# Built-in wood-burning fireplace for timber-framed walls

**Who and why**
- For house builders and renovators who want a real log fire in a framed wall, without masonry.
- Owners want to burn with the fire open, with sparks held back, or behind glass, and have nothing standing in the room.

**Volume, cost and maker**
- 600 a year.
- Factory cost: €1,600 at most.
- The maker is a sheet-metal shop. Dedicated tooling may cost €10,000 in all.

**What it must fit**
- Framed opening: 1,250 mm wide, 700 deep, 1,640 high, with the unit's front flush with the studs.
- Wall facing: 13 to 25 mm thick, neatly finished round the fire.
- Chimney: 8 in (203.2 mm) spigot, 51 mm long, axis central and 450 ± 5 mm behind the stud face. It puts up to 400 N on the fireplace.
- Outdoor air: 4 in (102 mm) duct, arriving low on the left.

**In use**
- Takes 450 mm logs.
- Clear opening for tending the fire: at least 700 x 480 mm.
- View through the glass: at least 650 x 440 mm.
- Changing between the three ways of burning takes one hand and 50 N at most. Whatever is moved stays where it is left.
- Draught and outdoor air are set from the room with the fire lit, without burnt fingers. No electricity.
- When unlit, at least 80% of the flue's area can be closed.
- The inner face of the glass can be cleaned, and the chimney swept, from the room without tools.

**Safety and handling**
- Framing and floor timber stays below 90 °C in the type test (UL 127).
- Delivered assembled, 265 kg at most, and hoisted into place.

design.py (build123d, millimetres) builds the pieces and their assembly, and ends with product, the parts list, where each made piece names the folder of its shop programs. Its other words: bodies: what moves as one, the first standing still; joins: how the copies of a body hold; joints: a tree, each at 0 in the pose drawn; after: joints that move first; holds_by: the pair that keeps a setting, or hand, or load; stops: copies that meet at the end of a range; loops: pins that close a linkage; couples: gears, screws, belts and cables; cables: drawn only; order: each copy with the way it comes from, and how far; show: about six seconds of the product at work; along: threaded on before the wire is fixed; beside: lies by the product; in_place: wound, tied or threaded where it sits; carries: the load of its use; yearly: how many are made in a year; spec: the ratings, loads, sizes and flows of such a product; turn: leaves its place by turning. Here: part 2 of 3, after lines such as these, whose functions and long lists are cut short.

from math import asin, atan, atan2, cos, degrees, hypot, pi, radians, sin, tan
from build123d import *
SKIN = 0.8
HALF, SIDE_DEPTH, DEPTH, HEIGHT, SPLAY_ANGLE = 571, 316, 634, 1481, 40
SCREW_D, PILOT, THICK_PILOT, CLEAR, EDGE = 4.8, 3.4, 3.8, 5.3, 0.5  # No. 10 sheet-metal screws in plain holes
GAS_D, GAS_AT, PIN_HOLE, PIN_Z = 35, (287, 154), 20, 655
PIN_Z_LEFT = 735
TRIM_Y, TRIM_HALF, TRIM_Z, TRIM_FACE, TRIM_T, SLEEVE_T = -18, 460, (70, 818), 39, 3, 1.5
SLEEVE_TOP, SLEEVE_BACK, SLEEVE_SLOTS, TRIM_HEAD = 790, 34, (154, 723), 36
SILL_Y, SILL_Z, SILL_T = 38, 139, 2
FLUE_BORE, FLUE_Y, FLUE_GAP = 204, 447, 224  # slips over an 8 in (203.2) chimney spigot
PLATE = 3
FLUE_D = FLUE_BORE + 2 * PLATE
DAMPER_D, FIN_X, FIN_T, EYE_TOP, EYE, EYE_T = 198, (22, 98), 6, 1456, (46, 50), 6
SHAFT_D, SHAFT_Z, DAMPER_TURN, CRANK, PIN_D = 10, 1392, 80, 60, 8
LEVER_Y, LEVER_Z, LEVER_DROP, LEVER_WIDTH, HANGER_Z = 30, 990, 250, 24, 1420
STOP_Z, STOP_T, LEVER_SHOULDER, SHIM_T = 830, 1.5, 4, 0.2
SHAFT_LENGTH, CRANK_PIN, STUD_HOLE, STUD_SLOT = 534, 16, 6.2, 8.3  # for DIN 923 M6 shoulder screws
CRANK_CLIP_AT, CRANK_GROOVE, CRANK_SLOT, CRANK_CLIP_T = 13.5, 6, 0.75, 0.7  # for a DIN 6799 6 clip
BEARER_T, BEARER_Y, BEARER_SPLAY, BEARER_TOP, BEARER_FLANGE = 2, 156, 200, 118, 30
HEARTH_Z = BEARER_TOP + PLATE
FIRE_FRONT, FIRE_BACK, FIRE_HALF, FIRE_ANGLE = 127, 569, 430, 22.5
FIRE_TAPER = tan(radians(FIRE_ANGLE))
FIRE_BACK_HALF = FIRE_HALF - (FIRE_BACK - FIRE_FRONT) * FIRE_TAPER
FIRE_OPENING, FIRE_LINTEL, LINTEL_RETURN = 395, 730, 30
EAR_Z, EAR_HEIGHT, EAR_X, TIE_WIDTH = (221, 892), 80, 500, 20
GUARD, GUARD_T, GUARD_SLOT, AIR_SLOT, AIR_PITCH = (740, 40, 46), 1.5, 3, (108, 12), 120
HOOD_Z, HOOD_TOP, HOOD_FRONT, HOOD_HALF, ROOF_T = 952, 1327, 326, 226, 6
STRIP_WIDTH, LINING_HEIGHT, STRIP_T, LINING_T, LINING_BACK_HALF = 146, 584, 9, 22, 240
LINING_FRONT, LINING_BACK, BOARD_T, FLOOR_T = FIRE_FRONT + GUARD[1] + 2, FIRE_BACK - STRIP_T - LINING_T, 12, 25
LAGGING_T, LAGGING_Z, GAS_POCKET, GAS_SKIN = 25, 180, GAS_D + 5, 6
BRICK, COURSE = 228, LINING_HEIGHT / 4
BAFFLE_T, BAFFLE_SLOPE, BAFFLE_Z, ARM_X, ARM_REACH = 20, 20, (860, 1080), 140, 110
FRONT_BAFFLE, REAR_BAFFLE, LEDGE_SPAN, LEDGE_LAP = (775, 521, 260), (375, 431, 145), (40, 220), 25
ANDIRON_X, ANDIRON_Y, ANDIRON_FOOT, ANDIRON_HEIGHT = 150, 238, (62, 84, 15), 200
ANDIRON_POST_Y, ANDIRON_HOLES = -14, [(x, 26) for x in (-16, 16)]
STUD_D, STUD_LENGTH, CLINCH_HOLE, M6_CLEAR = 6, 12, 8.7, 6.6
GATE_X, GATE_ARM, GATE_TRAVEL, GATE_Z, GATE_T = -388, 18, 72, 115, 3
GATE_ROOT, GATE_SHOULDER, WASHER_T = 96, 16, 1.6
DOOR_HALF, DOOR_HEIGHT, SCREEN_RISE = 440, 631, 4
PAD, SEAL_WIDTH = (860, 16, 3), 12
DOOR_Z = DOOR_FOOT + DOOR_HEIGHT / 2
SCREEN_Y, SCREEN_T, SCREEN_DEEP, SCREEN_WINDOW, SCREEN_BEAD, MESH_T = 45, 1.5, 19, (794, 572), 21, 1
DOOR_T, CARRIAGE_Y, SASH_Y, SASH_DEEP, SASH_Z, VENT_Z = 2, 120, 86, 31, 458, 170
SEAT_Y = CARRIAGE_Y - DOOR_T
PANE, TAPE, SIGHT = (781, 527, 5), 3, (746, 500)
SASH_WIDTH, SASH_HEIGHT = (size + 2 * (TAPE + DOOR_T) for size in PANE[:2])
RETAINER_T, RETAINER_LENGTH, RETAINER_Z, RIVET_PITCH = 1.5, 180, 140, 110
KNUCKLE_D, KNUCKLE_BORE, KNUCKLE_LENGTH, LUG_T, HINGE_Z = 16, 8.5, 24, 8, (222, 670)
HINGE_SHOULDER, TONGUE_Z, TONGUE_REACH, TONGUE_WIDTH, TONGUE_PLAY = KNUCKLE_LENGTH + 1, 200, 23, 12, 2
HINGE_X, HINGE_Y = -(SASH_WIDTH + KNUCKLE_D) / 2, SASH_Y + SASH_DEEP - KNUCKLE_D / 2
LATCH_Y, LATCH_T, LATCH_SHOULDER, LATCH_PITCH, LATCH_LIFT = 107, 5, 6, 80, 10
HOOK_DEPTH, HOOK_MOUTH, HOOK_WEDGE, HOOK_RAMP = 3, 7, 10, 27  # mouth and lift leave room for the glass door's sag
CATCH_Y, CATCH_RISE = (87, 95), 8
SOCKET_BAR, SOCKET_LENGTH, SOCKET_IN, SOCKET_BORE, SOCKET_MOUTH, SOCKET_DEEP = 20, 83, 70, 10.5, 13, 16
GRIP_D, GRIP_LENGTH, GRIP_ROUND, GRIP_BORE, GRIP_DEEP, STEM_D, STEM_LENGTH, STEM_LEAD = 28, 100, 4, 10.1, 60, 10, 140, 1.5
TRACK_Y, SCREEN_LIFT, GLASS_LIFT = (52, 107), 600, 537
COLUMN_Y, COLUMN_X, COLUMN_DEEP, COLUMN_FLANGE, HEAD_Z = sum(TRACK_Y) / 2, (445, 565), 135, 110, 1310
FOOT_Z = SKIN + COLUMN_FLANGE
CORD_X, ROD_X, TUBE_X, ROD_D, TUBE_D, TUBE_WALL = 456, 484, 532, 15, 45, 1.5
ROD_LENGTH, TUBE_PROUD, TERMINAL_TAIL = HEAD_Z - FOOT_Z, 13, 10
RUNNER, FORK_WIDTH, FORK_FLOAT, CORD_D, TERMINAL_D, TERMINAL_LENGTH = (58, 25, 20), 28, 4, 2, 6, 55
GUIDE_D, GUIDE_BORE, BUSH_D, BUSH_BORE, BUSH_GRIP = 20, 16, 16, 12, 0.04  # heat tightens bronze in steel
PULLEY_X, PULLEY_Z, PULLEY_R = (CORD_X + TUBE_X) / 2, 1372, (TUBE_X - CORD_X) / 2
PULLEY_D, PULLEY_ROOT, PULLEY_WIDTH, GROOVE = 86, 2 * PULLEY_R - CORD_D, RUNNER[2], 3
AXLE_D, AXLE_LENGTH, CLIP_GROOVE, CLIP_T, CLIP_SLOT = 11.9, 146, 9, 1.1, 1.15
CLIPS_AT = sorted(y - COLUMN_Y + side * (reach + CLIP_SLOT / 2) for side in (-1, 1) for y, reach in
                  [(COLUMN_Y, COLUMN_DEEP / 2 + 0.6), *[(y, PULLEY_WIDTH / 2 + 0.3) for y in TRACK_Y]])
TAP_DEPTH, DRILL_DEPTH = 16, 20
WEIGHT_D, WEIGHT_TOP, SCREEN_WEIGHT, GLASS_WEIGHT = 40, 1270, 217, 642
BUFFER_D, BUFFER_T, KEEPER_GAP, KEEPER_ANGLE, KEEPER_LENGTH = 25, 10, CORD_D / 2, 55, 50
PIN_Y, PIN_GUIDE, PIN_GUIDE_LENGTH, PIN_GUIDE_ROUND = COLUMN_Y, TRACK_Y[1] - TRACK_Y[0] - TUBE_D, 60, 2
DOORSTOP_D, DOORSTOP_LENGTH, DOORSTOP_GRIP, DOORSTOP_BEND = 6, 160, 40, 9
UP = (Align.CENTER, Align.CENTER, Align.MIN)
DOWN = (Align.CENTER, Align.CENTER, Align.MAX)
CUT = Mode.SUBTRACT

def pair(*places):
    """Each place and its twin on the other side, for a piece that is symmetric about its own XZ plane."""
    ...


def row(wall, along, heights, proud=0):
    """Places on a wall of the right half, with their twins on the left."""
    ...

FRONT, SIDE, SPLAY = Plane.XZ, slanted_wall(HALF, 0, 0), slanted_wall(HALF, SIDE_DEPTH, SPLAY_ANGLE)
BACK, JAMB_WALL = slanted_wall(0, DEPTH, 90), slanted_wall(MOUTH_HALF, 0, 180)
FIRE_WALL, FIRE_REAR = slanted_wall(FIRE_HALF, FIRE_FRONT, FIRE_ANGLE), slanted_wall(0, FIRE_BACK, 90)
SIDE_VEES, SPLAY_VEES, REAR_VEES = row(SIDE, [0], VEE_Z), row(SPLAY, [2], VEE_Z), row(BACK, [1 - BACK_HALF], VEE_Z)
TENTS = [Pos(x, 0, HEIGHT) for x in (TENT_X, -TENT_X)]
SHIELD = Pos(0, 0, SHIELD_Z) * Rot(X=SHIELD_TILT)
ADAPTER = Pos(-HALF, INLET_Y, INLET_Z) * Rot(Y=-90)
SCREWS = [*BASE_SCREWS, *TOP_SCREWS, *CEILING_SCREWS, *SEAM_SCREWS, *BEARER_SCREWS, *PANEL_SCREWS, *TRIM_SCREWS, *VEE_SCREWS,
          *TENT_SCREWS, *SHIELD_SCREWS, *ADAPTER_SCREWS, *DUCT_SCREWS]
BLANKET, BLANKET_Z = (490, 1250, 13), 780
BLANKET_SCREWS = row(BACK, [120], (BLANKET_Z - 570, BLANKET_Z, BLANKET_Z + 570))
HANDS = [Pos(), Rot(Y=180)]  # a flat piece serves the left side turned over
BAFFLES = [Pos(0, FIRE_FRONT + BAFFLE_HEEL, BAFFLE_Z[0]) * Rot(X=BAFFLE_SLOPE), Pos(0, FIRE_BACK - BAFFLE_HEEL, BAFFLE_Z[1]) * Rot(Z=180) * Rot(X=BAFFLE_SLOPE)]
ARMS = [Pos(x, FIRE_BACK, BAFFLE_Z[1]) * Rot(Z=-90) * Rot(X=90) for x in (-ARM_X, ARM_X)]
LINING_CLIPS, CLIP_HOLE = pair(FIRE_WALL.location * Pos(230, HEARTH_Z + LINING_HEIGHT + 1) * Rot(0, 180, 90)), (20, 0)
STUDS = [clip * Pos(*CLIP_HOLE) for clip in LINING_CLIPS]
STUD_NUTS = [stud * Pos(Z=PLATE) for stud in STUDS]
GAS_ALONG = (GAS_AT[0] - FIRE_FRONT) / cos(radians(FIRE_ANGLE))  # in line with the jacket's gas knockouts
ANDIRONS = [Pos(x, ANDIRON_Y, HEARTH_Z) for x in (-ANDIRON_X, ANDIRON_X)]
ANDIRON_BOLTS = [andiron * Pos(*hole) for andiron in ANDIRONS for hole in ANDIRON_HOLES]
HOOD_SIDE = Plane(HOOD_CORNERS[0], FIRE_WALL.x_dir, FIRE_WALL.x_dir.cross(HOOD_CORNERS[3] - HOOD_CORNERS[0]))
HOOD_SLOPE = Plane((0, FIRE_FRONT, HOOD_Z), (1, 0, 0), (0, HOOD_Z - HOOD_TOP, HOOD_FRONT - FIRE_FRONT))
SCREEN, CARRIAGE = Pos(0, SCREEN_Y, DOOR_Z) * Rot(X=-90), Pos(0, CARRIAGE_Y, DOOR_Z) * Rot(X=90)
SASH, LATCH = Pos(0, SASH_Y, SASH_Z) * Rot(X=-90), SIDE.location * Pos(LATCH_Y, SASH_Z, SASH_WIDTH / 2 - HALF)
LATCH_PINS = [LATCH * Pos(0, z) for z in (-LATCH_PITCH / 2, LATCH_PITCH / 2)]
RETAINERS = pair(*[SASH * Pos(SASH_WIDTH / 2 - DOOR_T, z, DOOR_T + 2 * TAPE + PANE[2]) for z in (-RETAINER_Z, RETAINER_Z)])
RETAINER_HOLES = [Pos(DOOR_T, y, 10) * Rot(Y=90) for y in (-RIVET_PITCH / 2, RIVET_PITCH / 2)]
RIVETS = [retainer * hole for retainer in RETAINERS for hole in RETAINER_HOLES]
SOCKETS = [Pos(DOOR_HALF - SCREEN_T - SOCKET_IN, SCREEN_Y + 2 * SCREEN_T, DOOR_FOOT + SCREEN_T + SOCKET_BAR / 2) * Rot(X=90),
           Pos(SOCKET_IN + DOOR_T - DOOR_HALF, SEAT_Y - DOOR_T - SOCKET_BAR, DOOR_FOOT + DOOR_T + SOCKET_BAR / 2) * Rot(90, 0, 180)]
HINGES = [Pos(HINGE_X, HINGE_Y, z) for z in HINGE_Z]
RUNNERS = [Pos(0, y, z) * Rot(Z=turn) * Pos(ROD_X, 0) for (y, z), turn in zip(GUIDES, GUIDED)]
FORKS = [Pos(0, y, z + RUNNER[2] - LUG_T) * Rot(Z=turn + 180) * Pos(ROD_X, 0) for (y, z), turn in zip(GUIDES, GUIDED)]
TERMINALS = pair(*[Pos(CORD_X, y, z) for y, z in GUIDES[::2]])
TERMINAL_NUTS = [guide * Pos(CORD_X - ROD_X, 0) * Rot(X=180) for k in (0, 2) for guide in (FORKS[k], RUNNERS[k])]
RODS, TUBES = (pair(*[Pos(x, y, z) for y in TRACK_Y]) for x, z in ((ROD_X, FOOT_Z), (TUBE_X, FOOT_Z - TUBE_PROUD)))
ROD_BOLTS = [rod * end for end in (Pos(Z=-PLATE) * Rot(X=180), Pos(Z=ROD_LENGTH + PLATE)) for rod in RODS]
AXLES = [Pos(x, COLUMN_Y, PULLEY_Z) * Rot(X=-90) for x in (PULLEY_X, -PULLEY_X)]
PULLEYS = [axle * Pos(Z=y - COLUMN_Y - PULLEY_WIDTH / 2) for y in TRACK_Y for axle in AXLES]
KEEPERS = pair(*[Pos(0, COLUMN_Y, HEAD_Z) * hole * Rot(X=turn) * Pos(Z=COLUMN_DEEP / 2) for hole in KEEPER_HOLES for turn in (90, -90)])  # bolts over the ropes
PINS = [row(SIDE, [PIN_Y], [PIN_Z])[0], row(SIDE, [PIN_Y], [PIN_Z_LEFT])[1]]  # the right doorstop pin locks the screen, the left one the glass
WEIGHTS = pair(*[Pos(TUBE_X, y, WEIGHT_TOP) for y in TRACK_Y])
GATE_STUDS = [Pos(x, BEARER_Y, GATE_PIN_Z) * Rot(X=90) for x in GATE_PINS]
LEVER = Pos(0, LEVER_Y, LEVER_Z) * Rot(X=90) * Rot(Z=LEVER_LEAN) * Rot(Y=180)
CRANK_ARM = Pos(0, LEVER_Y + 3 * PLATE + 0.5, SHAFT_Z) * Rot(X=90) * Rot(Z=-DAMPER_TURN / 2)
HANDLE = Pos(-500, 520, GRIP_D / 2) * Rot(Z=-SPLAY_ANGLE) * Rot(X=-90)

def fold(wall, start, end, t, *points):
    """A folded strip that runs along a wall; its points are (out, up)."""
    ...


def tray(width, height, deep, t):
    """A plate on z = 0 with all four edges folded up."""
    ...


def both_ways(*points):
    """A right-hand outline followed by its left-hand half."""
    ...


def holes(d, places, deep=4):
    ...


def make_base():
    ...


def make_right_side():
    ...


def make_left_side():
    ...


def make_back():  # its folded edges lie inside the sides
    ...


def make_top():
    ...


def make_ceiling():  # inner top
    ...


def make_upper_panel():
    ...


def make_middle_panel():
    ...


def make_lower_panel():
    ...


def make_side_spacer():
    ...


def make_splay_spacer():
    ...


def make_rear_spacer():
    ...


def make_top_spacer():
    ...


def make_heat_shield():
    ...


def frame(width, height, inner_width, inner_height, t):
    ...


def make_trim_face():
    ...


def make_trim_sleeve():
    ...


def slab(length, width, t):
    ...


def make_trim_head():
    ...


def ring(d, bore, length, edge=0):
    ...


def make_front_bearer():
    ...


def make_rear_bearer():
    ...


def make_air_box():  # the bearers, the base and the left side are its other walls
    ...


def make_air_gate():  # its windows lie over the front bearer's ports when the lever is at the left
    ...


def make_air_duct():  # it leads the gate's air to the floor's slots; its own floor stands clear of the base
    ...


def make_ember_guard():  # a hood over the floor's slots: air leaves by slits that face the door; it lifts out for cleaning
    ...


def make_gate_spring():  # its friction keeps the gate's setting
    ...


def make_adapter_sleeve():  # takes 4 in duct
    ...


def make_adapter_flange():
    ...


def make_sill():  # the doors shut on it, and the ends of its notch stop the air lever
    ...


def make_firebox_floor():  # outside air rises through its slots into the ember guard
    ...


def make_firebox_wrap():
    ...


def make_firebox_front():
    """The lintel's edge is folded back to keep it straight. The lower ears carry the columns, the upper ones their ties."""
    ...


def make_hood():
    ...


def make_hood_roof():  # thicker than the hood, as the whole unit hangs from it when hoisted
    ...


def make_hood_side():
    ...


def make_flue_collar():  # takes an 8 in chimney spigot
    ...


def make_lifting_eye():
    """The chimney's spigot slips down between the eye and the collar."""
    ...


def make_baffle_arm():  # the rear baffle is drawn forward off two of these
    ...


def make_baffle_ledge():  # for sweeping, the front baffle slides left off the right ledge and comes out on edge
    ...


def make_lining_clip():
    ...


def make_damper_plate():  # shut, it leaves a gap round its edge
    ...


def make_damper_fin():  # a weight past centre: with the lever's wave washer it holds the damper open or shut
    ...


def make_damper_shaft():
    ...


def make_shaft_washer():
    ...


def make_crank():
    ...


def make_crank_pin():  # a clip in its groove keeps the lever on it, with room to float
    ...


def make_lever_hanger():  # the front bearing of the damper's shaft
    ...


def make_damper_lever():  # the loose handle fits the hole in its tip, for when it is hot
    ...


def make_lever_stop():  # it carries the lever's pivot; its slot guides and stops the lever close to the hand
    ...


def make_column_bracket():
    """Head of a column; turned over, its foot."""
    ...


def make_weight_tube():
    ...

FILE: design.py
def make_column_tie():  # a loose eye round the rear tube, which slides in it as the firebox grows
    with BuildPart() as tie:
        with BuildSketch():
            with Locations((EAR_X - 30, FIRE_FRONT)):
                Rectangle(TUBE_X - EAR_X + 45, TIE_WIDTH, align=Align.MIN)
            with Locations((TUBE_X, TRACK_Y[1])):
                Circle(TUBE_D / 2 + 7)
                Circle((TUBE_D + 0.6) / 2, mode=CUT)
        extrude(amount=PLATE / 2, both=True)
    return tie.part

def make_pin_guide():  # between the weight tubes, behind the grommet
    with BuildPart() as guide:
        with BuildSketch():
            RectangleRounded(PIN_GUIDE, PIN_GUIDE, PIN_GUIDE_ROUND)
            offset(amount=-TUBE_WALL, mode=CUT)
        extrude(amount=PIN_GUIDE_LENGTH / 2, both=True)
    return guide.part


def make_doorstop_pin():  # it locks a door for transport, and is drawn out before the wall is closed
    with BuildPart() as pin:
        with BuildLine():
            FilletPolyline((0, 0), (DOORSTOP_LENGTH, 0), (DOORSTOP_LENGTH, DOORSTOP_GRIP), radius=DOORSTOP_BEND)
        with BuildSketch(Plane.YZ):
            Circle(DOORSTOP_D / 2)
        sweep()
        chamfer([face.edge() for face in pin.faces().filter_by(GeomType.PLANE)], EDGE)
    return pin.part


def tapped_end(place):
    """A blind M6 thread."""
    with BuildPart(mode=Mode.PRIVATE) as hole:
        with Locations(place):
            Cylinder(3, TAP_DEPTH, align=DOWN)
            Cylinder(2.5, DRILL_DEPTH, align=DOWN)
    return hole.part


def make_guide_rod():
    with BuildPart() as rod:
        Cylinder(ROD_D / 2, ROD_LENGTH, align=UP)
        add([tapped_end(Rot(X=180)), tapped_end(Pos(Z=ROD_LENGTH))], mode=CUT)
    return rod.part


def counterweight(length):  # a pair is sawn to its door's mass within 50 g, and the pulleys' friction holds the door
    with BuildPart() as weight:
        Cylinder(WEIGHT_D / 2, length, align=DOWN)
        add(tapped_end(Pos()), mode=CUT)
    return weight.part


def make_screen_weight():
    return counterweight(SCREEN_WEIGHT)


def make_glass_weight():
    return counterweight(GLASS_WEIGHT)


def make_runner():  # on the rod beside the handle, which locates the door
    with BuildPart() as runner:
        with Locations((DOOR_HALF - ROD_X + RUNNER[0] / 2, 0)):
            Box(*RUNNER, align=UP)
        holes(GUIDE_D, [(0, 0)], RUNNER[2])
        holes(TERMINAL_D, [(CORD_X - ROD_X, 0)], RUNNER[2])
    return runner.part


def make_fork():  # on the other rod: it lets door and firebox grow apart in the heat
    with BuildPart() as fork:
        with BuildSketch():
            with Locations((DOOR_HALF - ROD_X + RUNNER[0] / 2, 0)):
                Rectangle(RUNNER[0], FORK_WIDTH)
            SlotCenterPoint((GUIDE_BORE, 0), (-FORK_FLOAT, 0), GUIDE_BORE, mode=CUT)
        extrude(amount=LUG_T)
        holes(TERMINAL_D, [(CORD_X - ROD_X, 0)], LUG_T)
    return fork.part


def make_pulley():
    with BuildPart() as pulley:
        add(ring(PULLEY_D, BUSH_D, PULLEY_WIDTH, EDGE))
        with BuildSketch(Plane.XZ):
            with Locations((PULLEY_ROOT / 2 + 5, PULLEY_WIDTH / 2)):
                SlotOverall(10, GROOVE)
        revolve(axis=Axis.Z, mode=CUT)
    return pulley.part


def make_axle():
    with BuildPart() as axle:
        with Locations((0, 0, -AXLE_LENGTH / 2)):
            add(ring(AXLE_D, 0, AXLE_LENGTH, EDGE))
        with Locations(*[(0, 0, z - CLIP_SLOT / 2) for z in CLIPS_AT]):
            add(ring(AXLE_D + 1, CLIP_GROOVE, CLIP_SLOT), mode=CUT)
    return axle.part


# ---- Doors
def stop_ear(door, t, x, y, z):
    """An ear on a door's side flange that lies under its doorstop pin."""
    with Locations(door.inverse() * Pos(x, y, z - DOORSTOP_D / 2 - 2)):
        Box(t, 20, 30, align=DOWN)


def make_screen_frame():
    with BuildPart() as door:
        add(tray(2 * DOOR_HALF, DOOR_HEIGHT, SCREEN_DEEP, SCREEN_T))
        with Locations((0, -SCREEN_RISE)):
            Box(*SCREEN_WINDOW, 4 * SCREEN_T, mode=CUT)
        stop_ear(SCREEN, SCREEN_T, DOOR_HALF - SCREEN_T / 2, PIN_Y - 6, PIN_Z)
        holes(SOCKET_MOUTH, [SCREEN.inverse() * SOCKETS[0]])
    return door.part


def make_screen_bead():
    width, height = SCREEN_WINDOW
    return frame(width + 16, height + 16, width - 2 * SCREEN_BEAD, height - 2 * SCREEN_BEAD, SCREEN_T)

def make_carriage():  # its slots stay open and wash the glass with room air, so the fire can't be starved
    with BuildPart() as carriage:
        add(tray(2 * DOOR_HALF, DOOR_HEIGHT, CARRIAGE_Y - SASH_Y, DOOR_T))
        with BuildSketch():
            with Locations((0, SASH_Z - DOOR_Z)):
                RectangleRounded(SASH_WIDTH - 26, SASH_HEIGHT - 26, 3)
            with Locations((0, VENT_Z - DOOR_Z)), GridLocations(110, 1, 6, 1):
                SlotOverall(100, 10)
            with Locations((HINGE_X - 6, TONGUE_Z - DOOR_Z)):
                RectangleRounded(TONGUE_REACH + TONGUE_WIDTH, LUG_T + 2 * TONGUE_PLAY, 2)
        extrude(amount=DOOR_T, mode=CUT)
        stop_ear(CARRIAGE, DOOR_T, DOOR_T / 2 - DOOR_HALF, PIN_Y + 6, PIN_Z_LEFT)
    return carriage.part


def make_glass_frame():  # only its deeper right flange shuts on the carriage, so the hinge side can't bind
    with BuildPart() as sash:
        add(tray(SASH_WIDTH, SASH_HEIGHT, SEAT_Y - SASH_Y, DOOR_T))
        with Locations((-2 * DOOR_T, 0, SASH_DEEP)):
            Box(SASH_WIDTH, SASH_HEIGHT + 2, 2, align=UP, mode=CUT)
        Box(*SIGHT, 4 * DOOR_T, mode=CUT)
        holes(4.1, [SASH.inverse() * place for place in RIVETS])
        holes(STUD_HOLE, [SASH.inverse() * place for place in LATCH_PINS])
    return sash.part


def make_glass_retainer():
    with BuildPart() as retainer:
        add(fold(Plane.YZ, -RETAINER_LENGTH / 2, RETAINER_LENGTH / 2, RETAINER_T, (-18, 0), (0, 0), (0, 17)))
        holes(4.1, RETAINER_HOLES)
    return retainer.part


def make_hinge_lug():  # a gusset in the carriage's corner, tapped M6 for the hinge screw
    side, back, r = DOOR_T - DOOR_HALF - HINGE_X, SEAT_Y - HINGE_Y, KNUCKLE_D / 2 - 1
    with BuildPart() as lug:
        with BuildSketch():
            Polygon((side, -r), (0, -r), (r, 0), (r, back), (side + 3, back), (side, back - 3), align=None)
            Circle(r)
        extrude(amount=-LUG_T)
        holes(STUD_D, [(0, 0)], LUG_T)
    return lug.part


def make_lock_tongue():  # as the glass door opens, it swings into a notch of the firebox front and holds the carriage down
    with BuildPart() as tongue:
        with BuildSketch():
            with Locations((KNUCKLE_D / 2, KNUCKLE_D / 2)):
                Rectangle(TONGUE_REACH + KNUCKLE_D / 2, TONGUE_WIDTH, align=Align.MAX)
            fillet(vertices().group_by(Axis.X)[0], 3)
        extrude(amount=LUG_T / 2, both=True)
    return tongue.part


def make_hinge_knuckle():
    return ring(KNUCKLE_D, KNUCKLE_BORE, KNUCKLE_LENGTH, EDGE)

def make_latch():
    """The ramp, midway between the screws, lifts it as the door shuts; it drops behind the catch, and its wedge takes up the play."""
    bite, throat, tip, heel = CATCH_Y[1] + 0.2 - LATCH_Y, CATCH_Y[0] - 2 - LATCH_Y, CATCH_RISE - HOOK_DEPTH, CATCH_RISE + 2
    front, rear, top, jaw = throat - 12, SEAT_Y - 1 - LATCH_Y, LATCH_PITCH / 2 + 12, CATCH_RISE - LUG_T - LATCH_LIFT - 2
    wedge, ramp = tan(radians(HOOK_WEDGE)), (HOOK_DEPTH + HOOK_MOUTH) / tan(radians(HOOK_RAMP))
    with BuildPart() as latch:
        with BuildSketch():
            Polygon((bite + HOOK_DEPTH * wedge, tip), (rear - ramp, tip), (rear, CATCH_RISE + HOOK_MOUTH), (rear, top), (front, top), (front, -top - LATCH_LIFT),
                    (rear, -top - LATCH_LIFT), (rear, jaw), (throat, jaw), (throat, heel), (bite - 2 * wedge, heel), align=None)
            fillet(vertices().group_by(Axis.X)[0], 6)
            with Locations((0, -LATCH_LIFT / 2)), GridLocations(1, LATCH_PITCH, 1, 2):
                SlotCenterToCenter(LATCH_LIFT - 0.3, STUD_SLOT, rotation=90, mode=CUT)
        extrude(amount=LATCH_T)
    return latch.part


def make_catch():  # a gusset in the carriage's corner, with a finger for the latch
    side, tip, (front, rear) = DOOR_HALF - DOOR_T, SASH_WIDTH / 2 + 2, CATCH_Y
    with BuildPart() as catch:
        with BuildSketch():
            Polygon((tip, front), (side, front), (side, SEAT_Y - 3), (side - 3, SEAT_Y), (side - 20, SEAT_Y), (side - 20, rear), (tip, rear), align=None)
        extrude(amount=-LUG_T)
    return catch.part


def make_handle_socket():  # it carries the handle's moment to two flanges of the door
    with BuildPart() as socket:
        with Locations((SOCKET_IN - SOCKET_LENGTH / 2, 0)):
            Box(SOCKET_LENGTH, SOCKET_BAR, SOCKET_BAR, align=DOWN)
        CounterSinkHole(SOCKET_BORE / 2, SOCKET_MOUTH / 2, SOCKET_DEEP, 90)
    return socket.part


def make_handle_grip():
    with BuildPart() as grip:
        add(ring(GRIP_D, 0, GRIP_LENGTH))
        fillet(grip.edges().filter_by(GeomType.CIRCLE), GRIP_ROUND)
        holes(GRIP_BORE, [(0, 0)], GRIP_DEEP)
    return grip.part


def make_handle_stem():
    return ring(STEM_D, 0, STEM_LENGTH, STEM_LEAD)


def make_andiron():
    width, length, high = ANDIRON_FOOT
    with BuildPart() as andiron:
        with BuildSketch():
            RectangleRounded(width, length, 8)
        extrude(amount=high, taper=3)
        with BuildSketch(Plane.XY.offset(high)):
            with Locations((0, ANDIRON_POST_Y)):
                RectangleRounded(46, 42, 12)
        extrude(amount=ANDIRON_HEIGHT - high, taper=2)
        fillet(andiron.edges().group_by(Axis.Z)[-1], 5)
        fillet(andiron.faces().filter_by(Plane.XY).sort_by(Axis.Z)[1].inner_wires()[0].edges(), 4)
        holes(M6_CLEAR, ANDIRON_HOLES, high)
    return andiron.part


# ---- Bought refractory parts
def brickwork(outline, courses, middle):
    """A cast panel with mortar lines in its face; the outline is its plan, as (along, out)."""
    face = min(out for _, out in outline)
    with BuildPart() as panel:
        with BuildSketch(Plane.XZ):
            Polygon(*outline, align=None)
        extrude(amount=courses * COURSE / 2, both=True)
        with BuildSketch(Plane.XY.offset(face)):
            with Locations((middle, 0)):
                with GridLocations(1, COURSE / 2, 1, 2 * courses - 1):
                    Rectangle(3 * BRICK, 6)
                with GridLocations(BRICK, COURSE, 2, courses):
                    with Locations((0, -COURSE / 4)):
                        Rectangle(6, COURSE / 2)
                with GridLocations(1, COURSE, 1, courses):
                    with Locations((0, COURSE / 4)):
                        Rectangle(6, COURSE / 2)
        extrude(amount=3, mode=CUT)
    return panel.part


def make_side_lining():
    ends = [((LINING_BACK - FIRE_FRONT + out * sin(radians(FIRE_ANGLE))) / cos(radians(FIRE_ANGLE)), -out) for out in (STRIP_T, STRIP_T + LINING_T)]
    gas = LINING_HEIGHT / 2 + HEARTH_Z - GAS_AT[1]
    with BuildPart() as panel:
        add(brickwork([(20, -STRIP_T), *ends, (20, -STRIP_T - LINING_T)], 4, 236))
        # A knockout for the gas line at each end, as the panel serves either side
        holes(GAS_POCKET, [(GAS_ALONG + (STRIP_T + LINING_T / 2) * FIRE_TAPER, z, -STRIP_T) for z in (-gas, gas)], LINING_T - GAS_SKIN)
    return panel.part


def make_rear_lining():
    return brickwork(both_ways((LINING_BACK_HALF, -STRIP_T), (LINING_BACK_HALF, -STRIP_T - LINING_T)), 2, 0)


def hearth(t, lip=0):
    half = FIRE_HALF - (STRIP_T + LINING_T + 1) / cos(radians(FIRE_ANGLE))
    with BuildPart() as floor:
        with BuildSketch() as outline:
            Polygon(*both_ways(*[(half - (y - FIRE_FRONT) * FIRE_TAPER, y) for y in (LINING_FRONT, LINING_BACK - 1)]), align=None)
            with Locations((-ANDIRON_X, ANDIRON_Y), (ANDIRON_X, ANDIRON_Y)):
                Rectangle(ANDIRON_FOOT[0] + 4, ANDIRON_FOOT[1] + 4, mode=CUT)
        extrude(amount=t + lip)
        if lip:
            with Locations((0, LINING_FRONT + 22, t)):
                Box(2 * half, FIRE_BACK, lip, align=(Align.CENTER, Align.MIN, Align.MIN), mode=CUT)
    return floor.part


def make_hearth_half(keep):
    with BuildPart() as half:
        add(hearth(FLOOR_T, 20))
        with Locations(*row(FIRE_WALL, [GAS_ALONG + 20], [0], -STRIP_T - LINING_T)):  # knockouts for the gas line's elbow
            Box(GAS_POCKET + 10, 2 * (FLOOR_T - GAS_SKIN), 2 * GAS_POCKET, mode=CUT)
        split(bisect_by=Plane.YZ, keep=keep)
    return half.part


def make_baffle(root, tip, depth):
    with BuildPart() as baffle:
        with BuildSketch():
            Polygon(*both_ways((root / 2, 0), (tip / 2, depth)), align=None)
        extrude(amount=BAFFLE_T)
    return baffle.part


def make_blanket():
    with BuildPart() as board:
        Box(*BLANKET, align=DOWN)
        holes(PILOT, [(BACK.location * Pos(0, BLANKET_Z)).inverse() * place for place in BLANKET_SCREWS], BLANKET[2])
    return board.part


def firebox_body(out):
    """The firebox and its hood as a solid, grown by out."""
    with BuildPart() as body:
        with BuildSketch(Plane.XY.offset(LAGGING_Z)):
            Polygon(*both_ways((FIRE_HALF, FIRE_FRONT), (FIRE_BACK_HALF, FIRE_BACK)), align=None)
            offset(amount=out, kind=Kind.INTERSECTION)
        extrude(amount=HOOD_TOP + out - LAGGING_Z)
        for face in (*map(Plane, pair(HOOD_SIDE.location)), HOOD_SLOPE):
            split(bisect_by=face.offset(out), keep=Keep.BOTTOM)
    return body.part


def make_firebox_blanket():
    with BuildPart() as blanket:
        add(firebox_body(PLATE + LAGGING_T))
        add(firebox_body(PLATE), mode=CUT)
        split(bisect_by=FRONT.offset(-FIRE_FRONT - 5), keep=Keep.BOTTOM)
        holes(FLUE_D, [(0, FLUE_Y, HOOD_TOP)], 2 * LAGGING_T)
    return blanket.part


# ---- Other bought parts
def make_screw(d, length, head, high, sides=0, point=0.6):
    with BuildPart() as screw:
        Cylinder(d / 2, length, align=DOWN)
        chamfer(screw.edges().sort_by(Axis.Z)[0], point)
        with BuildSketch():
            RegularPolygon(head / 2, sides, major_radius=False) if sides else Circle(head / 2)
        extrude(amount=high)
        if not sides:
            fillet(screw.edges().sort_by(Axis.Z)[-1], 0.45 * high)
            with Locations((0, 0, high)):
                Box(0.55 * head, 1, high, mode=CUT)
                Box(1, 0.55 * head, high, mode=CUT)
    return screw.part


def make_shoulder_screw(shoulder):  # DIN 923 M6
    with BuildPart() as screw:
        Cylinder(3, 9, align=DOWN)
        Cylinder(4, shoulder, align=UP)
        with Locations((0, 0, shoulder)):
            Cylinder(6.5, 3.1, align=UP)
        with Locations((0, 0, shoulder + 3.1)):
            Box(13, 1.6, 3, mode=CUT)
    return screw.part


def make_nut(high):
    with BuildPart() as nut:
        with BuildSketch():
            RegularPolygon(5, 6, major_radius=False)
            Circle(3, mode=CUT)
        extrude(amount=high)
    return nut.part


def make_clinch_nut():
    with BuildPart() as nut:
        Cylinder(5.5, 4, align=UP)
        Cylinder(4.35, 0.9, align=DOWN)
        Hole(3)
    return nut.part


def make_rivet():
    grip = DOOR_T + RETAINER_T
    with BuildPart() as rivet:
        with BuildSketch(Plane.XZ):
            Polygon((0, 2.4), (2, 1.8), (3.5, 0), (2, 0), (2, -grip), (3.5, -grip), (2, -grip - 1.8), (0, -grip - 2.4), align=None)
        revolve(axis=Axis.Z)
    return rivet.part


def make_e_clip(d, groove, t, mouth):
    with BuildPart() as clip:
        add(ring(d, groove, t))
        Box(d, mouth, t, align=(Align.MIN, Align.CENTER, Align.MIN), mode=CUT)
    return clip.part


def make_eye_bolt():  # DIN 580 M6
    with BuildPart() as eye:
        Cylinder(3, 13, align=DOWN)
        Cylinder(8.5, 6, align=UP)
        with Locations(Pos(Z=17) * Rot(X=90)):
            Torus(11, 3)
    return eye.part


def make_grommet():  # lines the hole of the doorstop pin
    with BuildPart() as grommet:
        with BuildSketch(Plane.XZ):
            Polygon((4, 2), (13, 2), (14, 0), (PIN_HOLE / 2, 0), (PIN_HOLE / 2, -SKIN), (PIN_HOLE / 2 + 1, -SKIN), (PIN_HOLE / 2 - 1, -4), (4, -4), align=None)
        revolve(axis=Axis.Z)
    return grommet.part


def make_lever_tip():  # stretched over the arm
    with BuildPart() as tip:
        with BuildSketch(Plane.XY.offset(-GATE_T - 1.5)):
            Rectangle(GATE_ARM + 3, 36, align=(Align.CENTER, Align.MIN))
            fillet(vertices().group_by(Axis.Y)[0], 10)
        extrude(amount=GATE_T + 3)
        with Locations((0, 12)):
            Box(GATE_ARM - 0.6, 30, GATE_T, align=(Align.CENTER, Align.MIN, Align.MAX), mode=CUT)
    return tip.part


def make_glazing_tape():
    width, height, t = PANE
    with BuildPart() as tape:
        add(frame(width + 2 * TAPE, height + 2 * TAPE, width - 20, height - 20, t + 2 * TAPE))
        chamfer(tape.faces().sort_by(Axis.Z)[0].outer_wire().edges(), 1.5)
        with Locations((0, 0, TAPE)):
            Box(*PANE, align=UP, mode=CUT)
    return tape.part


def make_door_seal():  # up both jambs and along the lintel; the carriage slides on it
    half, top = DOOR_HALF - 1, FIRE_LINTEL + 10 + SEAL_WIDTH
    with BuildPart() as seal:
        with BuildSketch(FRONT.offset(-CARRIAGE_Y)):
            Polygon(*both_ways((half, top), (half, SILL_Z), (half - SEAL_WIDTH, SILL_Z), (half - SEAL_WIDTH, top - SEAL_WIDTH)), align=None)
        extrude(amount=FIRE_FRONT - PLATE - CARRIAGE_Y, dir=(0, 1, 0))
    return seal.part


if __name__ == "__main__":
    screw, long_screw, nut = make_screw(SCREW_D, 9.5, 9.1, 4, point=1.9), make_screw(SCREW_D, 19, 9.1, 4, point=1.9), make_nut(5.2)
    side_spacer, splay_spacer, rear_spacer, top_spacer = make_side_spacer(), make_splay_spacer(), make_rear_spacer(), make_top_spacer()
    bracket, arm, runner, fork = make_column_bracket(), make_baffle_arm(), make_runner(), make_fork()
    strip, lock_nut, socket = slab(STRIP_WIDTH, LINING_HEIGHT, STRIP_T), make_nut(6), make_handle_socket()
    lining_z, screen_middle = HEARTH_Z + LINING_HEIGHT / 2, SCREEN * Pos(0, -SCREEN_RISE, SCREEN_T)
    assembly = Compound(children=[
        Pos() * make_base(),  # Base-1
        Pos() * make_right_side(),  # Right side-1
        Pos() * make_left_side(),  # Left side-1
        Pos() * make_back(),  # Back-1
        Pos() * make_top(),  # Top-1
        Pos() * make_ceiling(),  # Ceiling-1
        Pos() * make_upper_panel(),  # Upper panel-1
        Pos() * make_middle_panel(),  # Middle panel-1
        Pos() * make_lower_panel(),  # Lower panel-1
        *[place * side_spacer for place in SIDE_VEES],  # Side spacer
        *[place * splay_spacer for place in SPLAY_VEES],  # Splay spacer
        *[place * rear_spacer for place in REAR_VEES],  # Rear spacer
        *[place * top_spacer for place in TENTS],  # Top spacer
        SHIELD * make_heat_shield(),  # Heat shield-1
        Pos(0, TRIM_Y, sum(TRIM_Z) / 2) * Rot(X=-90) * make_trim_face(),  # Trim face-1
        Pos() * make_trim_sleeve(),  # Trim sleeve-1
        Pos(0, TRIM_Y + TRIM_T + TRIM_HEAD / 2, SLEEVE_TOP) * make_trim_head(),  # Trim head-1
        *[place * screw for place in SCREWS],  # Screw
        *[place * make_grommet() for place in PINS],  # Grommet
        BACK.location * Pos(0, BLANKET_Z, -SKIN) * make_blanket(),  # Back insulation-1
        *[place * long_screw for place in BLANKET_SCREWS],  # Long screw
        ADAPTER * make_adapter_flange(),  # Adapter flange-1
        ADAPTER * Pos(Z=SKIN) * make_adapter_sleeve(),  # Adapter sleeve-1
        Pos() * make_front_bearer(),  # Front bearer-1
        Pos() * make_rear_bearer(),  # Rear bearer-1
        Pos() * make_air_box(),  # Air box-1
        Pos() * make_air_gate(),  # Air gate-1
        Pos(GATE_X, 1, GATE_Z) * make_lever_tip(),  # Lever tip-1
        *[place * make_shoulder_screw(GATE_SHOULDER) for place in GATE_STUDS],  # Gate screw
        *[place * Pos(Z=GATE_T) * ring(16, 8.4, WASHER_T) for place in GATE_STUDS],  # Washer
        *[place * Pos(Z=GATE_T + WASHER_T) * make_gate_spring() for place in GATE_STUDS],  # Gate spring
        Pos() * make_air_duct(),  # Air duct-1
        Pos(0, (FIRE_FRONT + LINING_FRONT) / 2, HEARTH_Z + GUARD[2]) * Rot(X=180) * make_ember_guard(),  # Ember guard-1
        Pos() * make_sill(),  # Sill-1
        Pos() * make_firebox_floor(),  # Firebox floor-1
        Pos() * make_firebox_wrap(),  # Firebox wrap-1
        Pos() * make_firebox_front(),  # Firebox front-1
        Pos() * make_hood(),  # Hood-1
        Pos() * make_hood_roof(),  # Hood roof-1
        *[place * make_hood_side() for place in pair(HOOD_SIDE.offset(PLATE / 2).location * Rot(X=-90))],  # Hood side
        Pos() * make_firebox_blanket(),  # Firebox blanket-1
        Pos() * make_door_seal(),  # Door seal-1
        Pos(0, FLUE_Y, HOOD_TOP + PLATE) * make_flue_collar(),  # Flue collar-1

        *[Pos(0, FLUE_Y, EYE_TOP - EYE[1]) * Rot(Z=turn) * Pos(FLUE_BORE / 2 - 0.05, 0) * Rot(X=90) * make_lifting_eye() for turn in (90, -90)],  # Lifting eye
        Pos(0, FLUE_Y, SHAFT_Z - SHAFT_D / 2 - PLATE) * make_damper_plate(),  # Damper plate-1
        Pos(sum(FIN_X) / 2, FLUE_Y + FIN_T / 2, (HEIGHT + SHAFT_Z - SHAFT_D / 2) / 2) * Rot(X=90) * make_damper_fin(),  # Damper fin-1
        Pos(0, LEVER_Y - 2, SHAFT_Z) * Rot(X=-90) * make_damper_shaft(),  # Damper shaft-1
        Pos(0, LEVER_Y + PLATE - 0.5, SHAFT_Z) * Rot(X=90) * make_shaft_washer(),  # Shaft washer-1
        CRANK_ARM * make_crank(),  # Crank-1
        CRANK_ARM * Pos(0, -CRANK) * make_crank_pin(),  # Crank pin-1
        CRANK_ARM * Pos(0, -CRANK, CRANK_CLIP_AT - CRANK_CLIP_T / 2) * Rot(Z=DAMPER_TURN / 2 - 90) * make_e_clip(12, CRANK_GROOVE, CRANK_CLIP_T, 5.2),  # Crank clip-1
        Pos() * make_lever_hanger(),  # Lever hanger-1
        LEVER * make_damper_lever(),  # Damper lever-1
        Pos() * make_lever_stop(),  # Lever stop-1
        LEVER * Pos(Z=PLATE) * ring(16, 8.4, 0.5),  # Wave washer-1
        LEVER * Pos(Z=LEVER_SHOULDER - SHIM_T) * ring(14, 8.1, SHIM_T),  # Shim-1
        LEVER * make_shoulder_screw(LEVER_SHOULDER),  # Lever screw-1
        *[place * make_shoulder_screw(LATCH_SHOULDER) for place in LATCH_PINS],  # Latch screw
        LEVER * Pos(Z=-STOP_T) * Rot(X=180) * lock_nut,  # Lock nut-1
        *[place * Pos(Z=-DOOR_T) * Rot(X=180) * lock_nut for place in LATCH_PINS],  # Lock nut
        *[place * Pos(Z=-BEARER_T) * Rot(X=180) * lock_nut for place in GATE_STUDS],  # Lock nut
        *[place * arm for place in ARMS],  # Baffle arm

        *[BAFFLES[0] * Pos(Z=-PLATE / 2) * hand * make_baffle_ledge() for hand in HANDS],  # Baffle ledge
        BAFFLES[0] * make_baffle(*FRONT_BAFFLE),  # Front baffle-1
        BAFFLES[1] * make_baffle(*REAR_BAFFLE),  # Rear baffle-1
        *[place * make_lining_clip() for place in LINING_CLIPS],  # Lining clip
        *[place * Pos(Z=-PLATE) * ring(STUD_D, 0, STUD_LENGTH) for place in STUDS],  # Stud
        *[place * nut for place in STUD_NUTS],  # Nut
        *[place * strip for place in row(FIRE_WALL, [8 + (k + 0.5) * STRIP_WIDTH for k in range(3)], [lining_z], -STRIP_T)],  # Insulation strip
        *[FIRE_REAR.location * Pos(k * STRIP_WIDTH, lining_z, -STRIP_T) * strip for k in (-1, 0, 1)],  # Insulation strip
        *[place * make_side_lining() for place in row(FIRE_WALL, [0], [lining_z])],  # Side lining
        *[FIRE_REAR.location * Pos(0, lining_z + k * COURSE) * make_rear_lining() for k in (-1, 1)],  # Rear lining
        Pos(Z=HEARTH_Z) * hearth(BOARD_T),  # Floor board-1
        Pos(Z=HEARTH_Z + BOARD_T) * make_hearth_half(Keep.TOP),  # Right hearth-1
        Pos(Z=HEARTH_Z + BOARD_T) * make_hearth_half(Keep.BOTTOM),  # Left hearth-1
        *[place * make_andiron() for place in ANDIRONS],  # Andiron
        *[place * Pos(Z=ANDIRON_FOOT[2]) * make_screw(6, 25, 12, 4.6) for place in ANDIRON_BOLTS],  # Andiron screw
        *[place * Pos(Z=-PLATE) * Rot(X=180) * make_clinch_nut() for place in ANDIRON_BOLTS],  # Clinch nut
        *[place * bracket for place in pair(Pos(0, COLUMN_Y, FOOT_Z) * Rot(X=180), Pos(0, COLUMN_Y, HEAD_Z))],  # Column bracket
        *[place * make_weight_tube() for place in TUBES],  # Weight tube
        *[Pos(Z=EAR_Z[1]) * hand * make_column_tie() for hand in HANDS],  # Column tie
        *[place * Pos(Z=TUBE_X - HALF) * make_pin_guide() for place in PINS],  # Pin guide
        *[place * make_guide_rod() for place in RODS],  # Guide rod
        *[place * Pos(Z=ROD_LENGTH - BUFFER_T) * ring(BUFFER_D, ROD_D - 0.4, BUFFER_T) for place in RODS],  # Buffer
        *[place * make_screw(6, 16, 10, 4, 6) for place in ROD_BOLTS],  # Rod bolt
        *[place * make_axle() for place in AXLES],  # Axle
        *[axle * Pos(Z=z - CLIP_T / 2) * make_e_clip(18.5, CLIP_GROOVE, CLIP_T, 7.6) for axle in AXLES for z in CLIPS_AT],  # E-clip
        *[place * make_pulley() for place in PULLEYS],  # Pulley
        *[place * make_screen_weight() for place in WEIGHTS[:2]],  # Screen weight
        *[place * make_glass_weight() for place in WEIGHTS[2:]],  # Glass weight
        *[place * make_eye_bolt() for place in WEIGHTS],  # Eye bolt
        *[place * runner for place in RUNNERS],  # Runner
        *[place * fork for place in FORKS],  # Fork
        *[place * ring(GUIDE_D + BUSH_GRIP, GUIDE_BORE, RUNNER[2]) for place in RUNNERS],  # Guide bush
        *[place * ring(BUSH_D + BUSH_GRIP, BUSH_BORE, PULLEY_WIDTH) for place in PULLEYS],  # Pulley bush
        *[place * Pos(Z=-TERMINAL_TAIL) * ring(TERMINAL_D, 0, TERMINAL_LENGTH, EDGE) for place in TERMINALS],  # Cable terminal
        *[place * nut for place in TERMINAL_NUTS],  # Nut
        *[place * make_screw(6, KEEPER_LENGTH, 10, 4, 6) for place in KEEPERS],  # Keeper bolt
        *[place * Pos(Z=-PLATE) * Rot(X=180) * nut for place in KEEPERS],  # Nut
        SCREEN * make_screen_frame(),  # Screen frame-1
        screen_middle * make_screen_bead(),  # Screen bead-1
        screen_middle * Pos(Z=SCREEN_T) * slab(*SCREEN_WINDOW, MESH_T),  # Mesh-1
        CARRIAGE * make_carriage(),  # Carriage-1
        *[place * socket for place in SOCKETS],  # Handle socket
        Pos(Z=SASH_Z + CATCH_RISE) * make_catch(),  # Catch-1
        *[Pos(0, y - PAD[1] / 2, SILL_Z) * slab(*PAD) for y in (SCREEN_Y + SCREEN_DEEP, SEAT_Y - DOOR_T)],  # Door pad
        *[place * make_hinge_lug() for place in HINGES],  # Hinge lug
        *[place * make_shoulder_screw(HINGE_SHOULDER) for place in HINGES],  # Hinge screw
        *[place * make_hinge_knuckle() for place in HINGES],  # Hinge knuckle
        Pos(HINGE_X, HINGE_Y, TONGUE_Z) * make_lock_tongue(),  # Lock tongue-1
        SASH * make_glass_frame(),  # Glass frame-1
        SASH * Pos(Z=DOOR_T) * make_glazing_tape(),  # Glazing tape-1
        SASH * Pos(Z=DOOR_T + TAPE) * slab(*PANE),  # Pane-1
        *[place * make_glass_retainer() for place in RETAINERS],  # Glass retainer
        *[place * make_rivet() for place in RIVETS],  # Rivet
        LATCH * make_latch(),  # Latch-1
        HANDLE * make_handle_grip(),  # Handle grip-1
        HANDLE * Pos(Z=GRIP_DEEP - STEM_LENGTH) * make_handle_stem(),  # Handle stem-1
        *[Pos(-600 - 15 * k, 625 + 15 * k, DOORSTOP_D / 2) * make_doorstop_pin() for k in (0, 1)],  # Doorstop pin
    ])


def names(piece, *numbers):
    return [f"{piece}-{n}" for n in numbers]


def put(copies, way, travel=100):
    return {"put": copies.split(", ") if isinstance(copies, str) else copies, "from": list(way), "travel": travel}


def bring(copies, *moves):
    return {"put": [copies] if isinstance(copies, str) else copies, "path": [list(move) for move in moves]}


def along_axes(piece, places, travel, among=None, then=()):
    """Steps that bring each copy in along its own z, those of one direction together."""
    steps = {}
    for place in places:
        way = tuple(round(v, 6) + 0 for v in Plane(place).z_dir)
        steps.setdefault(way, []).append(f"{piece}-{[id(p) for p in among or places].index(id(place)) + 1}")
    return [bring(copies, Vector(way) * travel, *then) for way, copies in steps.items()]


def drive(*places, then=()):
    return along_axes("Screw", places, 25, SCREWS, then)


def joined(how, host, *copies):
    return [[copy, host, how] for copy in copies]


def made(material, finish, *pieces):
    return {piece: {"folder": piece.lower().replace(" ", "_"), "material": material, "finish": finish} for piece in pieces}


def bought(name, material, finish, **more):
    return {"bought": name, "material": material, "finish": finish, **more}


def thread(male, z0, z1):
    return {"male": male, "d": 6, "pitch": 1, "from": [0, 0, z0], "to": [0, 0, z1]}


def lifted(joint, height, *pulleys):
    return {joint: height, **{f"pulley {k}": degrees(height / PULLEY_R) for k in pulleys}}


def cable(k):
    """From the terminal in the door's runner, over the pulley, to the weight's eye."""
    hand, y, start = (1, -1)[k % 2], TRACK_Y[k // 2], TERMINALS[k] * Pos(Z=TERMINAL_LENGTH - TERMINAL_TAIL)
    arc = [["frame", [hand * (PULLEY_X - PULLEY_R * cos(a)), y, PULLEY_Z + PULLEY_R * sin(a)], [hand * sin(a), 0, cos(a)]] for a in (n * pi / 4 for n in range(5))]
    return {"d": CORD_D, "finish": "stainless steel", "through": [[("screen", "carriage")[k // 2], list(start.position), ABOVE], *arc,
                                                                  [f"weight {k + 1}", [hand * TUBE_X, y, WEIGHT_TOP + 28], BELOW]]}


ABOVE, BELOW, AHEAD, BEHIND, RIGHT, LEFT = [0, 0, 1], [0, 0, -1], [0, -1, 0], [0, 1, 0], [1, 0, 0], [-1, 0, 0]
OUT = (0, -700, 0)
GALVANISED, STEEL, STOVE_BLACK, CERAMIC = "galvanised steel DX51D", "mild steel S235", "black paint", "#e8e4da paint"
FIREBRICK = "#c9b79a paint"
LIFTS = ["screen lift", "screen lift", "glass lift", "glass lift"]
GUIDE_PIECES = ["Runner", "Guide bush", "Fork", "Cable terminal"]
WEIGHT_NAMES = [*names("Screen weight", 1, 2), *names("Glass weight", 1, 2)]

product = {
    "name": "Built-in wood-burning fireplace",
    "yearly": 600,
    "pieces": {
        **made(GALVANISED, "zinc steel", "Base", "Right side", "Left side", "Back", "Top", "Ceiling", "Upper panel", "Middle panel", "Lower panel",
               "Side spacer", "Splay spacer", "Rear spacer", "Top spacer", "Heat shield", "Adapter flange", "Adapter sleeve", "Lever stop", "Air duct"),
        **made(STEEL, STOVE_BLACK, "Trim face", "Trim sleeve", "Trim head", "Front bearer", "Rear bearer", "Air box", "Air gate", "Sill", "Firebox floor",
               "Firebox wrap", "Firebox front", "Hood", "Hood roof", "Hood side", "Flue collar", "Lifting eye", "Damper plate", "Damper fin", "Damper shaft", "Shaft washer", "Crank",
               "Crank pin", "Lever hanger", "Damper lever", "Ember guard", "Lining clip", "Column bracket", "Weight tube", "Column tie", "Pin guide", "Runner", "Screen frame",
               "Screen bead", "Handle socket", "Carriage", "Catch", "Hinge lug", "Hinge knuckle", "Glass frame", "Glass retainer", "Latch", "Fork", "Lock tongue"),
        **made(STEEL, "zinc steel", "Screen weight", "Glass weight", "Handle stem", "Doorstop pin"),
        **made("steel C45", "chrome", "Guide rod"),
        **made("free-cutting steel 11SMnPb30", "zinc steel", "Axle", "Pulley"),
        **made("cast iron", STOVE_BLACK, "Andiron"),
        **made("beech", "beech", "Handle grip"),
        **made("stainless steel 304", "stainless steel", "Gate spring", "Baffle arm", "Baffle ledge"),
        **{piece: {"bought": size} for piece, size in {
            "Screw": "TAPPING 4.8x9.5", "Long screw": "TAPPING 4.8x19", "Rod bolt": "ISO4017 M6x16", "Keeper bolt": f"ISO4017 M6x{KEEPER_LENGTH}",
            "Andiron screw": "ISO7045 M6x25", "Washer": "ISO7089 M8", "Clinch nut": "CLINCH M6", "Wave washer": "DIN137 M8",
            "E-clip": "DIN6799 9", "Crank clip": "DIN6799 6", "Stud": "STUD M6x12", "Rivet": "RIVET 4x3.5"}.items()},
        "Nut": bought("ISO4032 M6", "stainless steel", "stainless steel"),
        "Lock nut": bought("all-metal lock nut DIN 980 M6", "steel", "zinc steel", threads=[thread(False, 0, 6)]),
        **{piece: bought(f"shoulder screw DIN 923 M6 x {shoulder}", "steel", "blackened steel", threads=[thread(True, 0, -9)])
           for piece, shoulder in (("Lever screw", LEVER_SHOULDER), ("Latch screw", LATCH_SHOULDER), ("Gate screw", GATE_SHOULDER), ("Hinge screw", HINGE_SHOULDER))},
        "Shim": bought("shim washer DIN 988 8 x 14 x 0.2", "steel", "blackened steel"),
        "Eye bolt": bought("eye bolt DIN 580 M6", "steel", "zinc steel", threads=[thread(True, 0, -13)]),
        "Guide bush": bought("graphite bronze bush 16 x 20 x 20", "bronze", "bronze"),
        "Pulley bush": bought("graphite bronze bush 12 x 16 x 20", "bronze", "bronze"),
        "Cable terminal": bought("swaged M6 stud terminal for 2 mm wire rope", "stainless steel", "stainless steel", threads=[thread(True, 0, 34)]),
        "Grommet": bought("silicone grommet for a 20 mm hole", "silicone", "grey rubber"),
        "Buffer": bought("silicone buffer ring 25 x 10 for a 15 mm rod", "silicone", "grey rubber"),
        "Lever tip": bought("silicone lever cap for 18 x 3 flat bar", "silicone", "black rubber"),
        "Pane": bought("glass-ceramic pane 781 x 527 x 5, 760 C", "glass", "clear", grams=5200),
        "Glazing tape": bought("knitted glass-fibre channel tape, 4 mm", "glass-fibre fabric", "black fabric", grams=90),  # the retainers squeeze it to 3 mm
        "Door seal": bought("knitted glass-fibre tape 12 x 5", "glass-fibre fabric", "black fabric", grams=60),  # the carriage squeezes it to 4 mm
        "Door pad": bought("knitted glass-fibre tape 16 x 3", "glass-fibre fabric", "black fabric", grams=25),
        "Mesh": bought("woven steel spark mesh, 1.5 mm openings", "steel", "dark grey paint", grams=800),
        "Side lining": bought("refractory ceramic side panel, 22 mm", "ceramic", FIREBRICK, grams=10400),
        "Rear lining": bought("refractory ceramic rear panel, 22 mm", "ceramic", FIREBRICK, grams=5800),
        "Right hearth": bought("refractory ceramic floor slab, right, 25 mm", "ceramic", FIREBRICK, grams=4950),
        "Left hearth": bought("refractory ceramic floor slab, left, 25 mm", "ceramic", FIREBRICK, grams=4950),
        "Floor board": bought("ceramic fibre board, 12 mm", "ceramic fibre", CERAMIC, grams=790),
        "Insulation strip": bought("ceramic fibre strip 146 x 584 x 9", "ceramic fibre", CERAMIC, grams=190),
        "Front baffle": bought("ceramic fibre board 775 x 521 x 260 x 20", "ceramic fibre", CERAMIC, grams=1100),
        "Rear baffle": bought("ceramic fibre board 375 x 431 x 145 x 20", "ceramic fibre", CERAMIC, grams=380),
        "Back insulation": bought("calcium silicate board 490 x 1250 x 13", "calcium silicate", CERAMIC, grams=2000),
        "Firebox blanket": bought("foil-faced ceramic fibre blanket, 25 mm, 64 kg/m3", "ceramic fibre felt", "aluminium", grams=3100),
    },

    "bodies": {
        "frame": ["Base-1"],
        "screen": ["Screen frame-1", "Screen bead-1", "Mesh-1", "Handle socket-1", "Door pad-1", *names("Nut", 3, 4),
                   *[copy for piece in GUIDE_PIECES for copy in names(piece, 1, 2)]],
        "carriage": ["Carriage-1", "Handle socket-2", "Catch-1", "Door pad-2", *names("Hinge lug", 1, 2), *names("Hinge screw", 1, 2), *names("Nut", 5, 6),
                     *[copy for piece in GUIDE_PIECES for copy in names(piece, 3, 4)]],
        "glass door": ["Glass frame-1", "Glazing tape-1", "Pane-1", "Lock tongue-1", *names("Hinge knuckle", 1, 2), *names("Glass retainer", 1, 2, 3, 4),
                       *names("Rivet", *range(1, 9)), *names("Latch screw", 1, 2), *names("Lock nut", 2, 3)],
        "latch": ["Latch-1"],
        "damper": ["Damper plate-1", "Damper fin-1", "Damper shaft-1", "Shaft washer-1", "Crank-1", "Crank pin-1", "Crank clip-1"],
        "damper lever": ["Damper lever-1"],
        "air gate": ["Air gate-1", "Lever tip-1"],
        **{f"weight {k + 1}": [WEIGHT_NAMES[k], f"Eye bolt-{k + 1}"] for k in range(4)},
        **{f"pulley {k + 1}": [f"Pulley-{k + 1}", f"Pulley bush-{k + 1}"] for k in range(4)},
    },
    "joins": [
        # MIG welds
        *joined("weld", "Firebox floor-1", "Front bearer-1", "Rear bearer-1", "Firebox wrap-1", "Firebox front-1"),
        *joined("weld", "Air box-1", "Front bearer-1", "Rear bearer-1"),
        *joined("weld", "Firebox front-1", "Firebox wrap-1", "Sill-1", "Hood-1", *names("Weight tube", 3, 4), *names("Column tie", 1, 2)),
        *joined("weld", "Hood roof-1", "Hood-1", "Firebox wrap-1", "Flue collar-1", *names("Hood side", 1, 2)),
        *joined("weld", "Hood-1", *names("Hood side", 1, 2)),
        *joined("weld", "Firebox wrap-1", *names("Hood side", 1, 2), *names("Baffle arm", 1, 2), *names("Baffle ledge", 1, 2)),
        *joined("weld", "Flue collar-1", "Lever hanger-1", *names("Lifting eye", 1, 2)),
        *[[f"Weight tube-{k + 1}", f"Column bracket-{k % 2 + end}", "weld"] for k in range(4) for end in (1, 3)],
        *[[f"Weight tube-{k + 1}", f"Pin guide-{k % 2 + 1}", "weld"] for k in range(4)],
        *joined("weld", "Damper shaft-1", "Damper plate-1", "Crank-1", "Shaft washer-1"),
        ["Damper fin-1", "Damper plate-1", "weld"], ["Crank pin-1", "Crank-1", "weld"],
        *joined("weld", "Trim face-1", "Trim sleeve-1", "Trim head-1"),
        *joined("weld", "Screen frame-1", "Handle socket-1", *names("Runner", 1, 2), *names("Fork", 1, 2)),
        *joined("weld", "Carriage-1", "Handle socket-2", "Catch-1", *names("Hinge lug", 1, 2), *names("Runner", 3, 4), *names("Fork", 3, 4)),
        *joined("weld", "Glass frame-1", "Lock tongue-1", *names("Hinge knuckle", 1, 2)),
        # TIG weld
        ["Adapter sleeve-1", "Adapter flange-1", "weld"],
        # Spot welds
        *joined("weld", "Middle panel-1", "Upper panel-1", "Lower panel-1"), ["Lever stop-1", "Lower panel-1", "weld"],
        *joined("weld", "Screen bead-1", "Screen frame-1", "Mesh-1"),
        # Pressed in or on
        *[[f"{bush}-{k}", f"{host}-{k}", "press"] for bush, host in (("Guide bush", "Runner"), ("Pulley bush", "Pulley")) for k in (1, 2, 3, 4)],
        *joined("press", "Firebox floor-1", *names("Clinch nut", 1, 2, 3, 4)),
        *joined("press", "Firebox wrap-1", *names("Stud", 1, 2)),
        ["Lever tip-1", "Air gate-1", "press"], *[[f"Buffer-{k}", f"Guide rod-{k}", "press"] for k in (1, 2, 3, 4)],
        # Glued
        ["Handle stem-1", "Handle grip-1", "glue"],
        # Bedded in stove cement
        ["Door seal-1", "Firebox front-1", "glue"], ["Door pad-1", "Screen frame-1", "glue"], ["Door pad-2", "Carriage-1", "glue"],
        # The lining and the baffles lie loose, so that they can grow and be changed; two clips keep the sides upright
        ["Firebox blanket-1", "Hood roof-1", "rests"],
        *joined("rests", "Firebox floor-1", "Ember guard-1", "Floor board-1", "Rear lining-1", *names("Side lining", 1, 2), *names("Insulation strip", *range(1, 10))),
        *joined("rests", "Floor board-1", "Right hearth-1", "Left hearth-1"), ["Rear lining-2", "Rear lining-1", "rests"],
        *[["Front baffle-1", host, "rests"] for host in ("Baffle ledge-1", "Baffle ledge-2", "Firebox front-1")],
        *[["Rear baffle-1", host, "rests"] for host in ("Baffle arm-1", "Baffle arm-2", "Firebox wrap-1")],
    ],
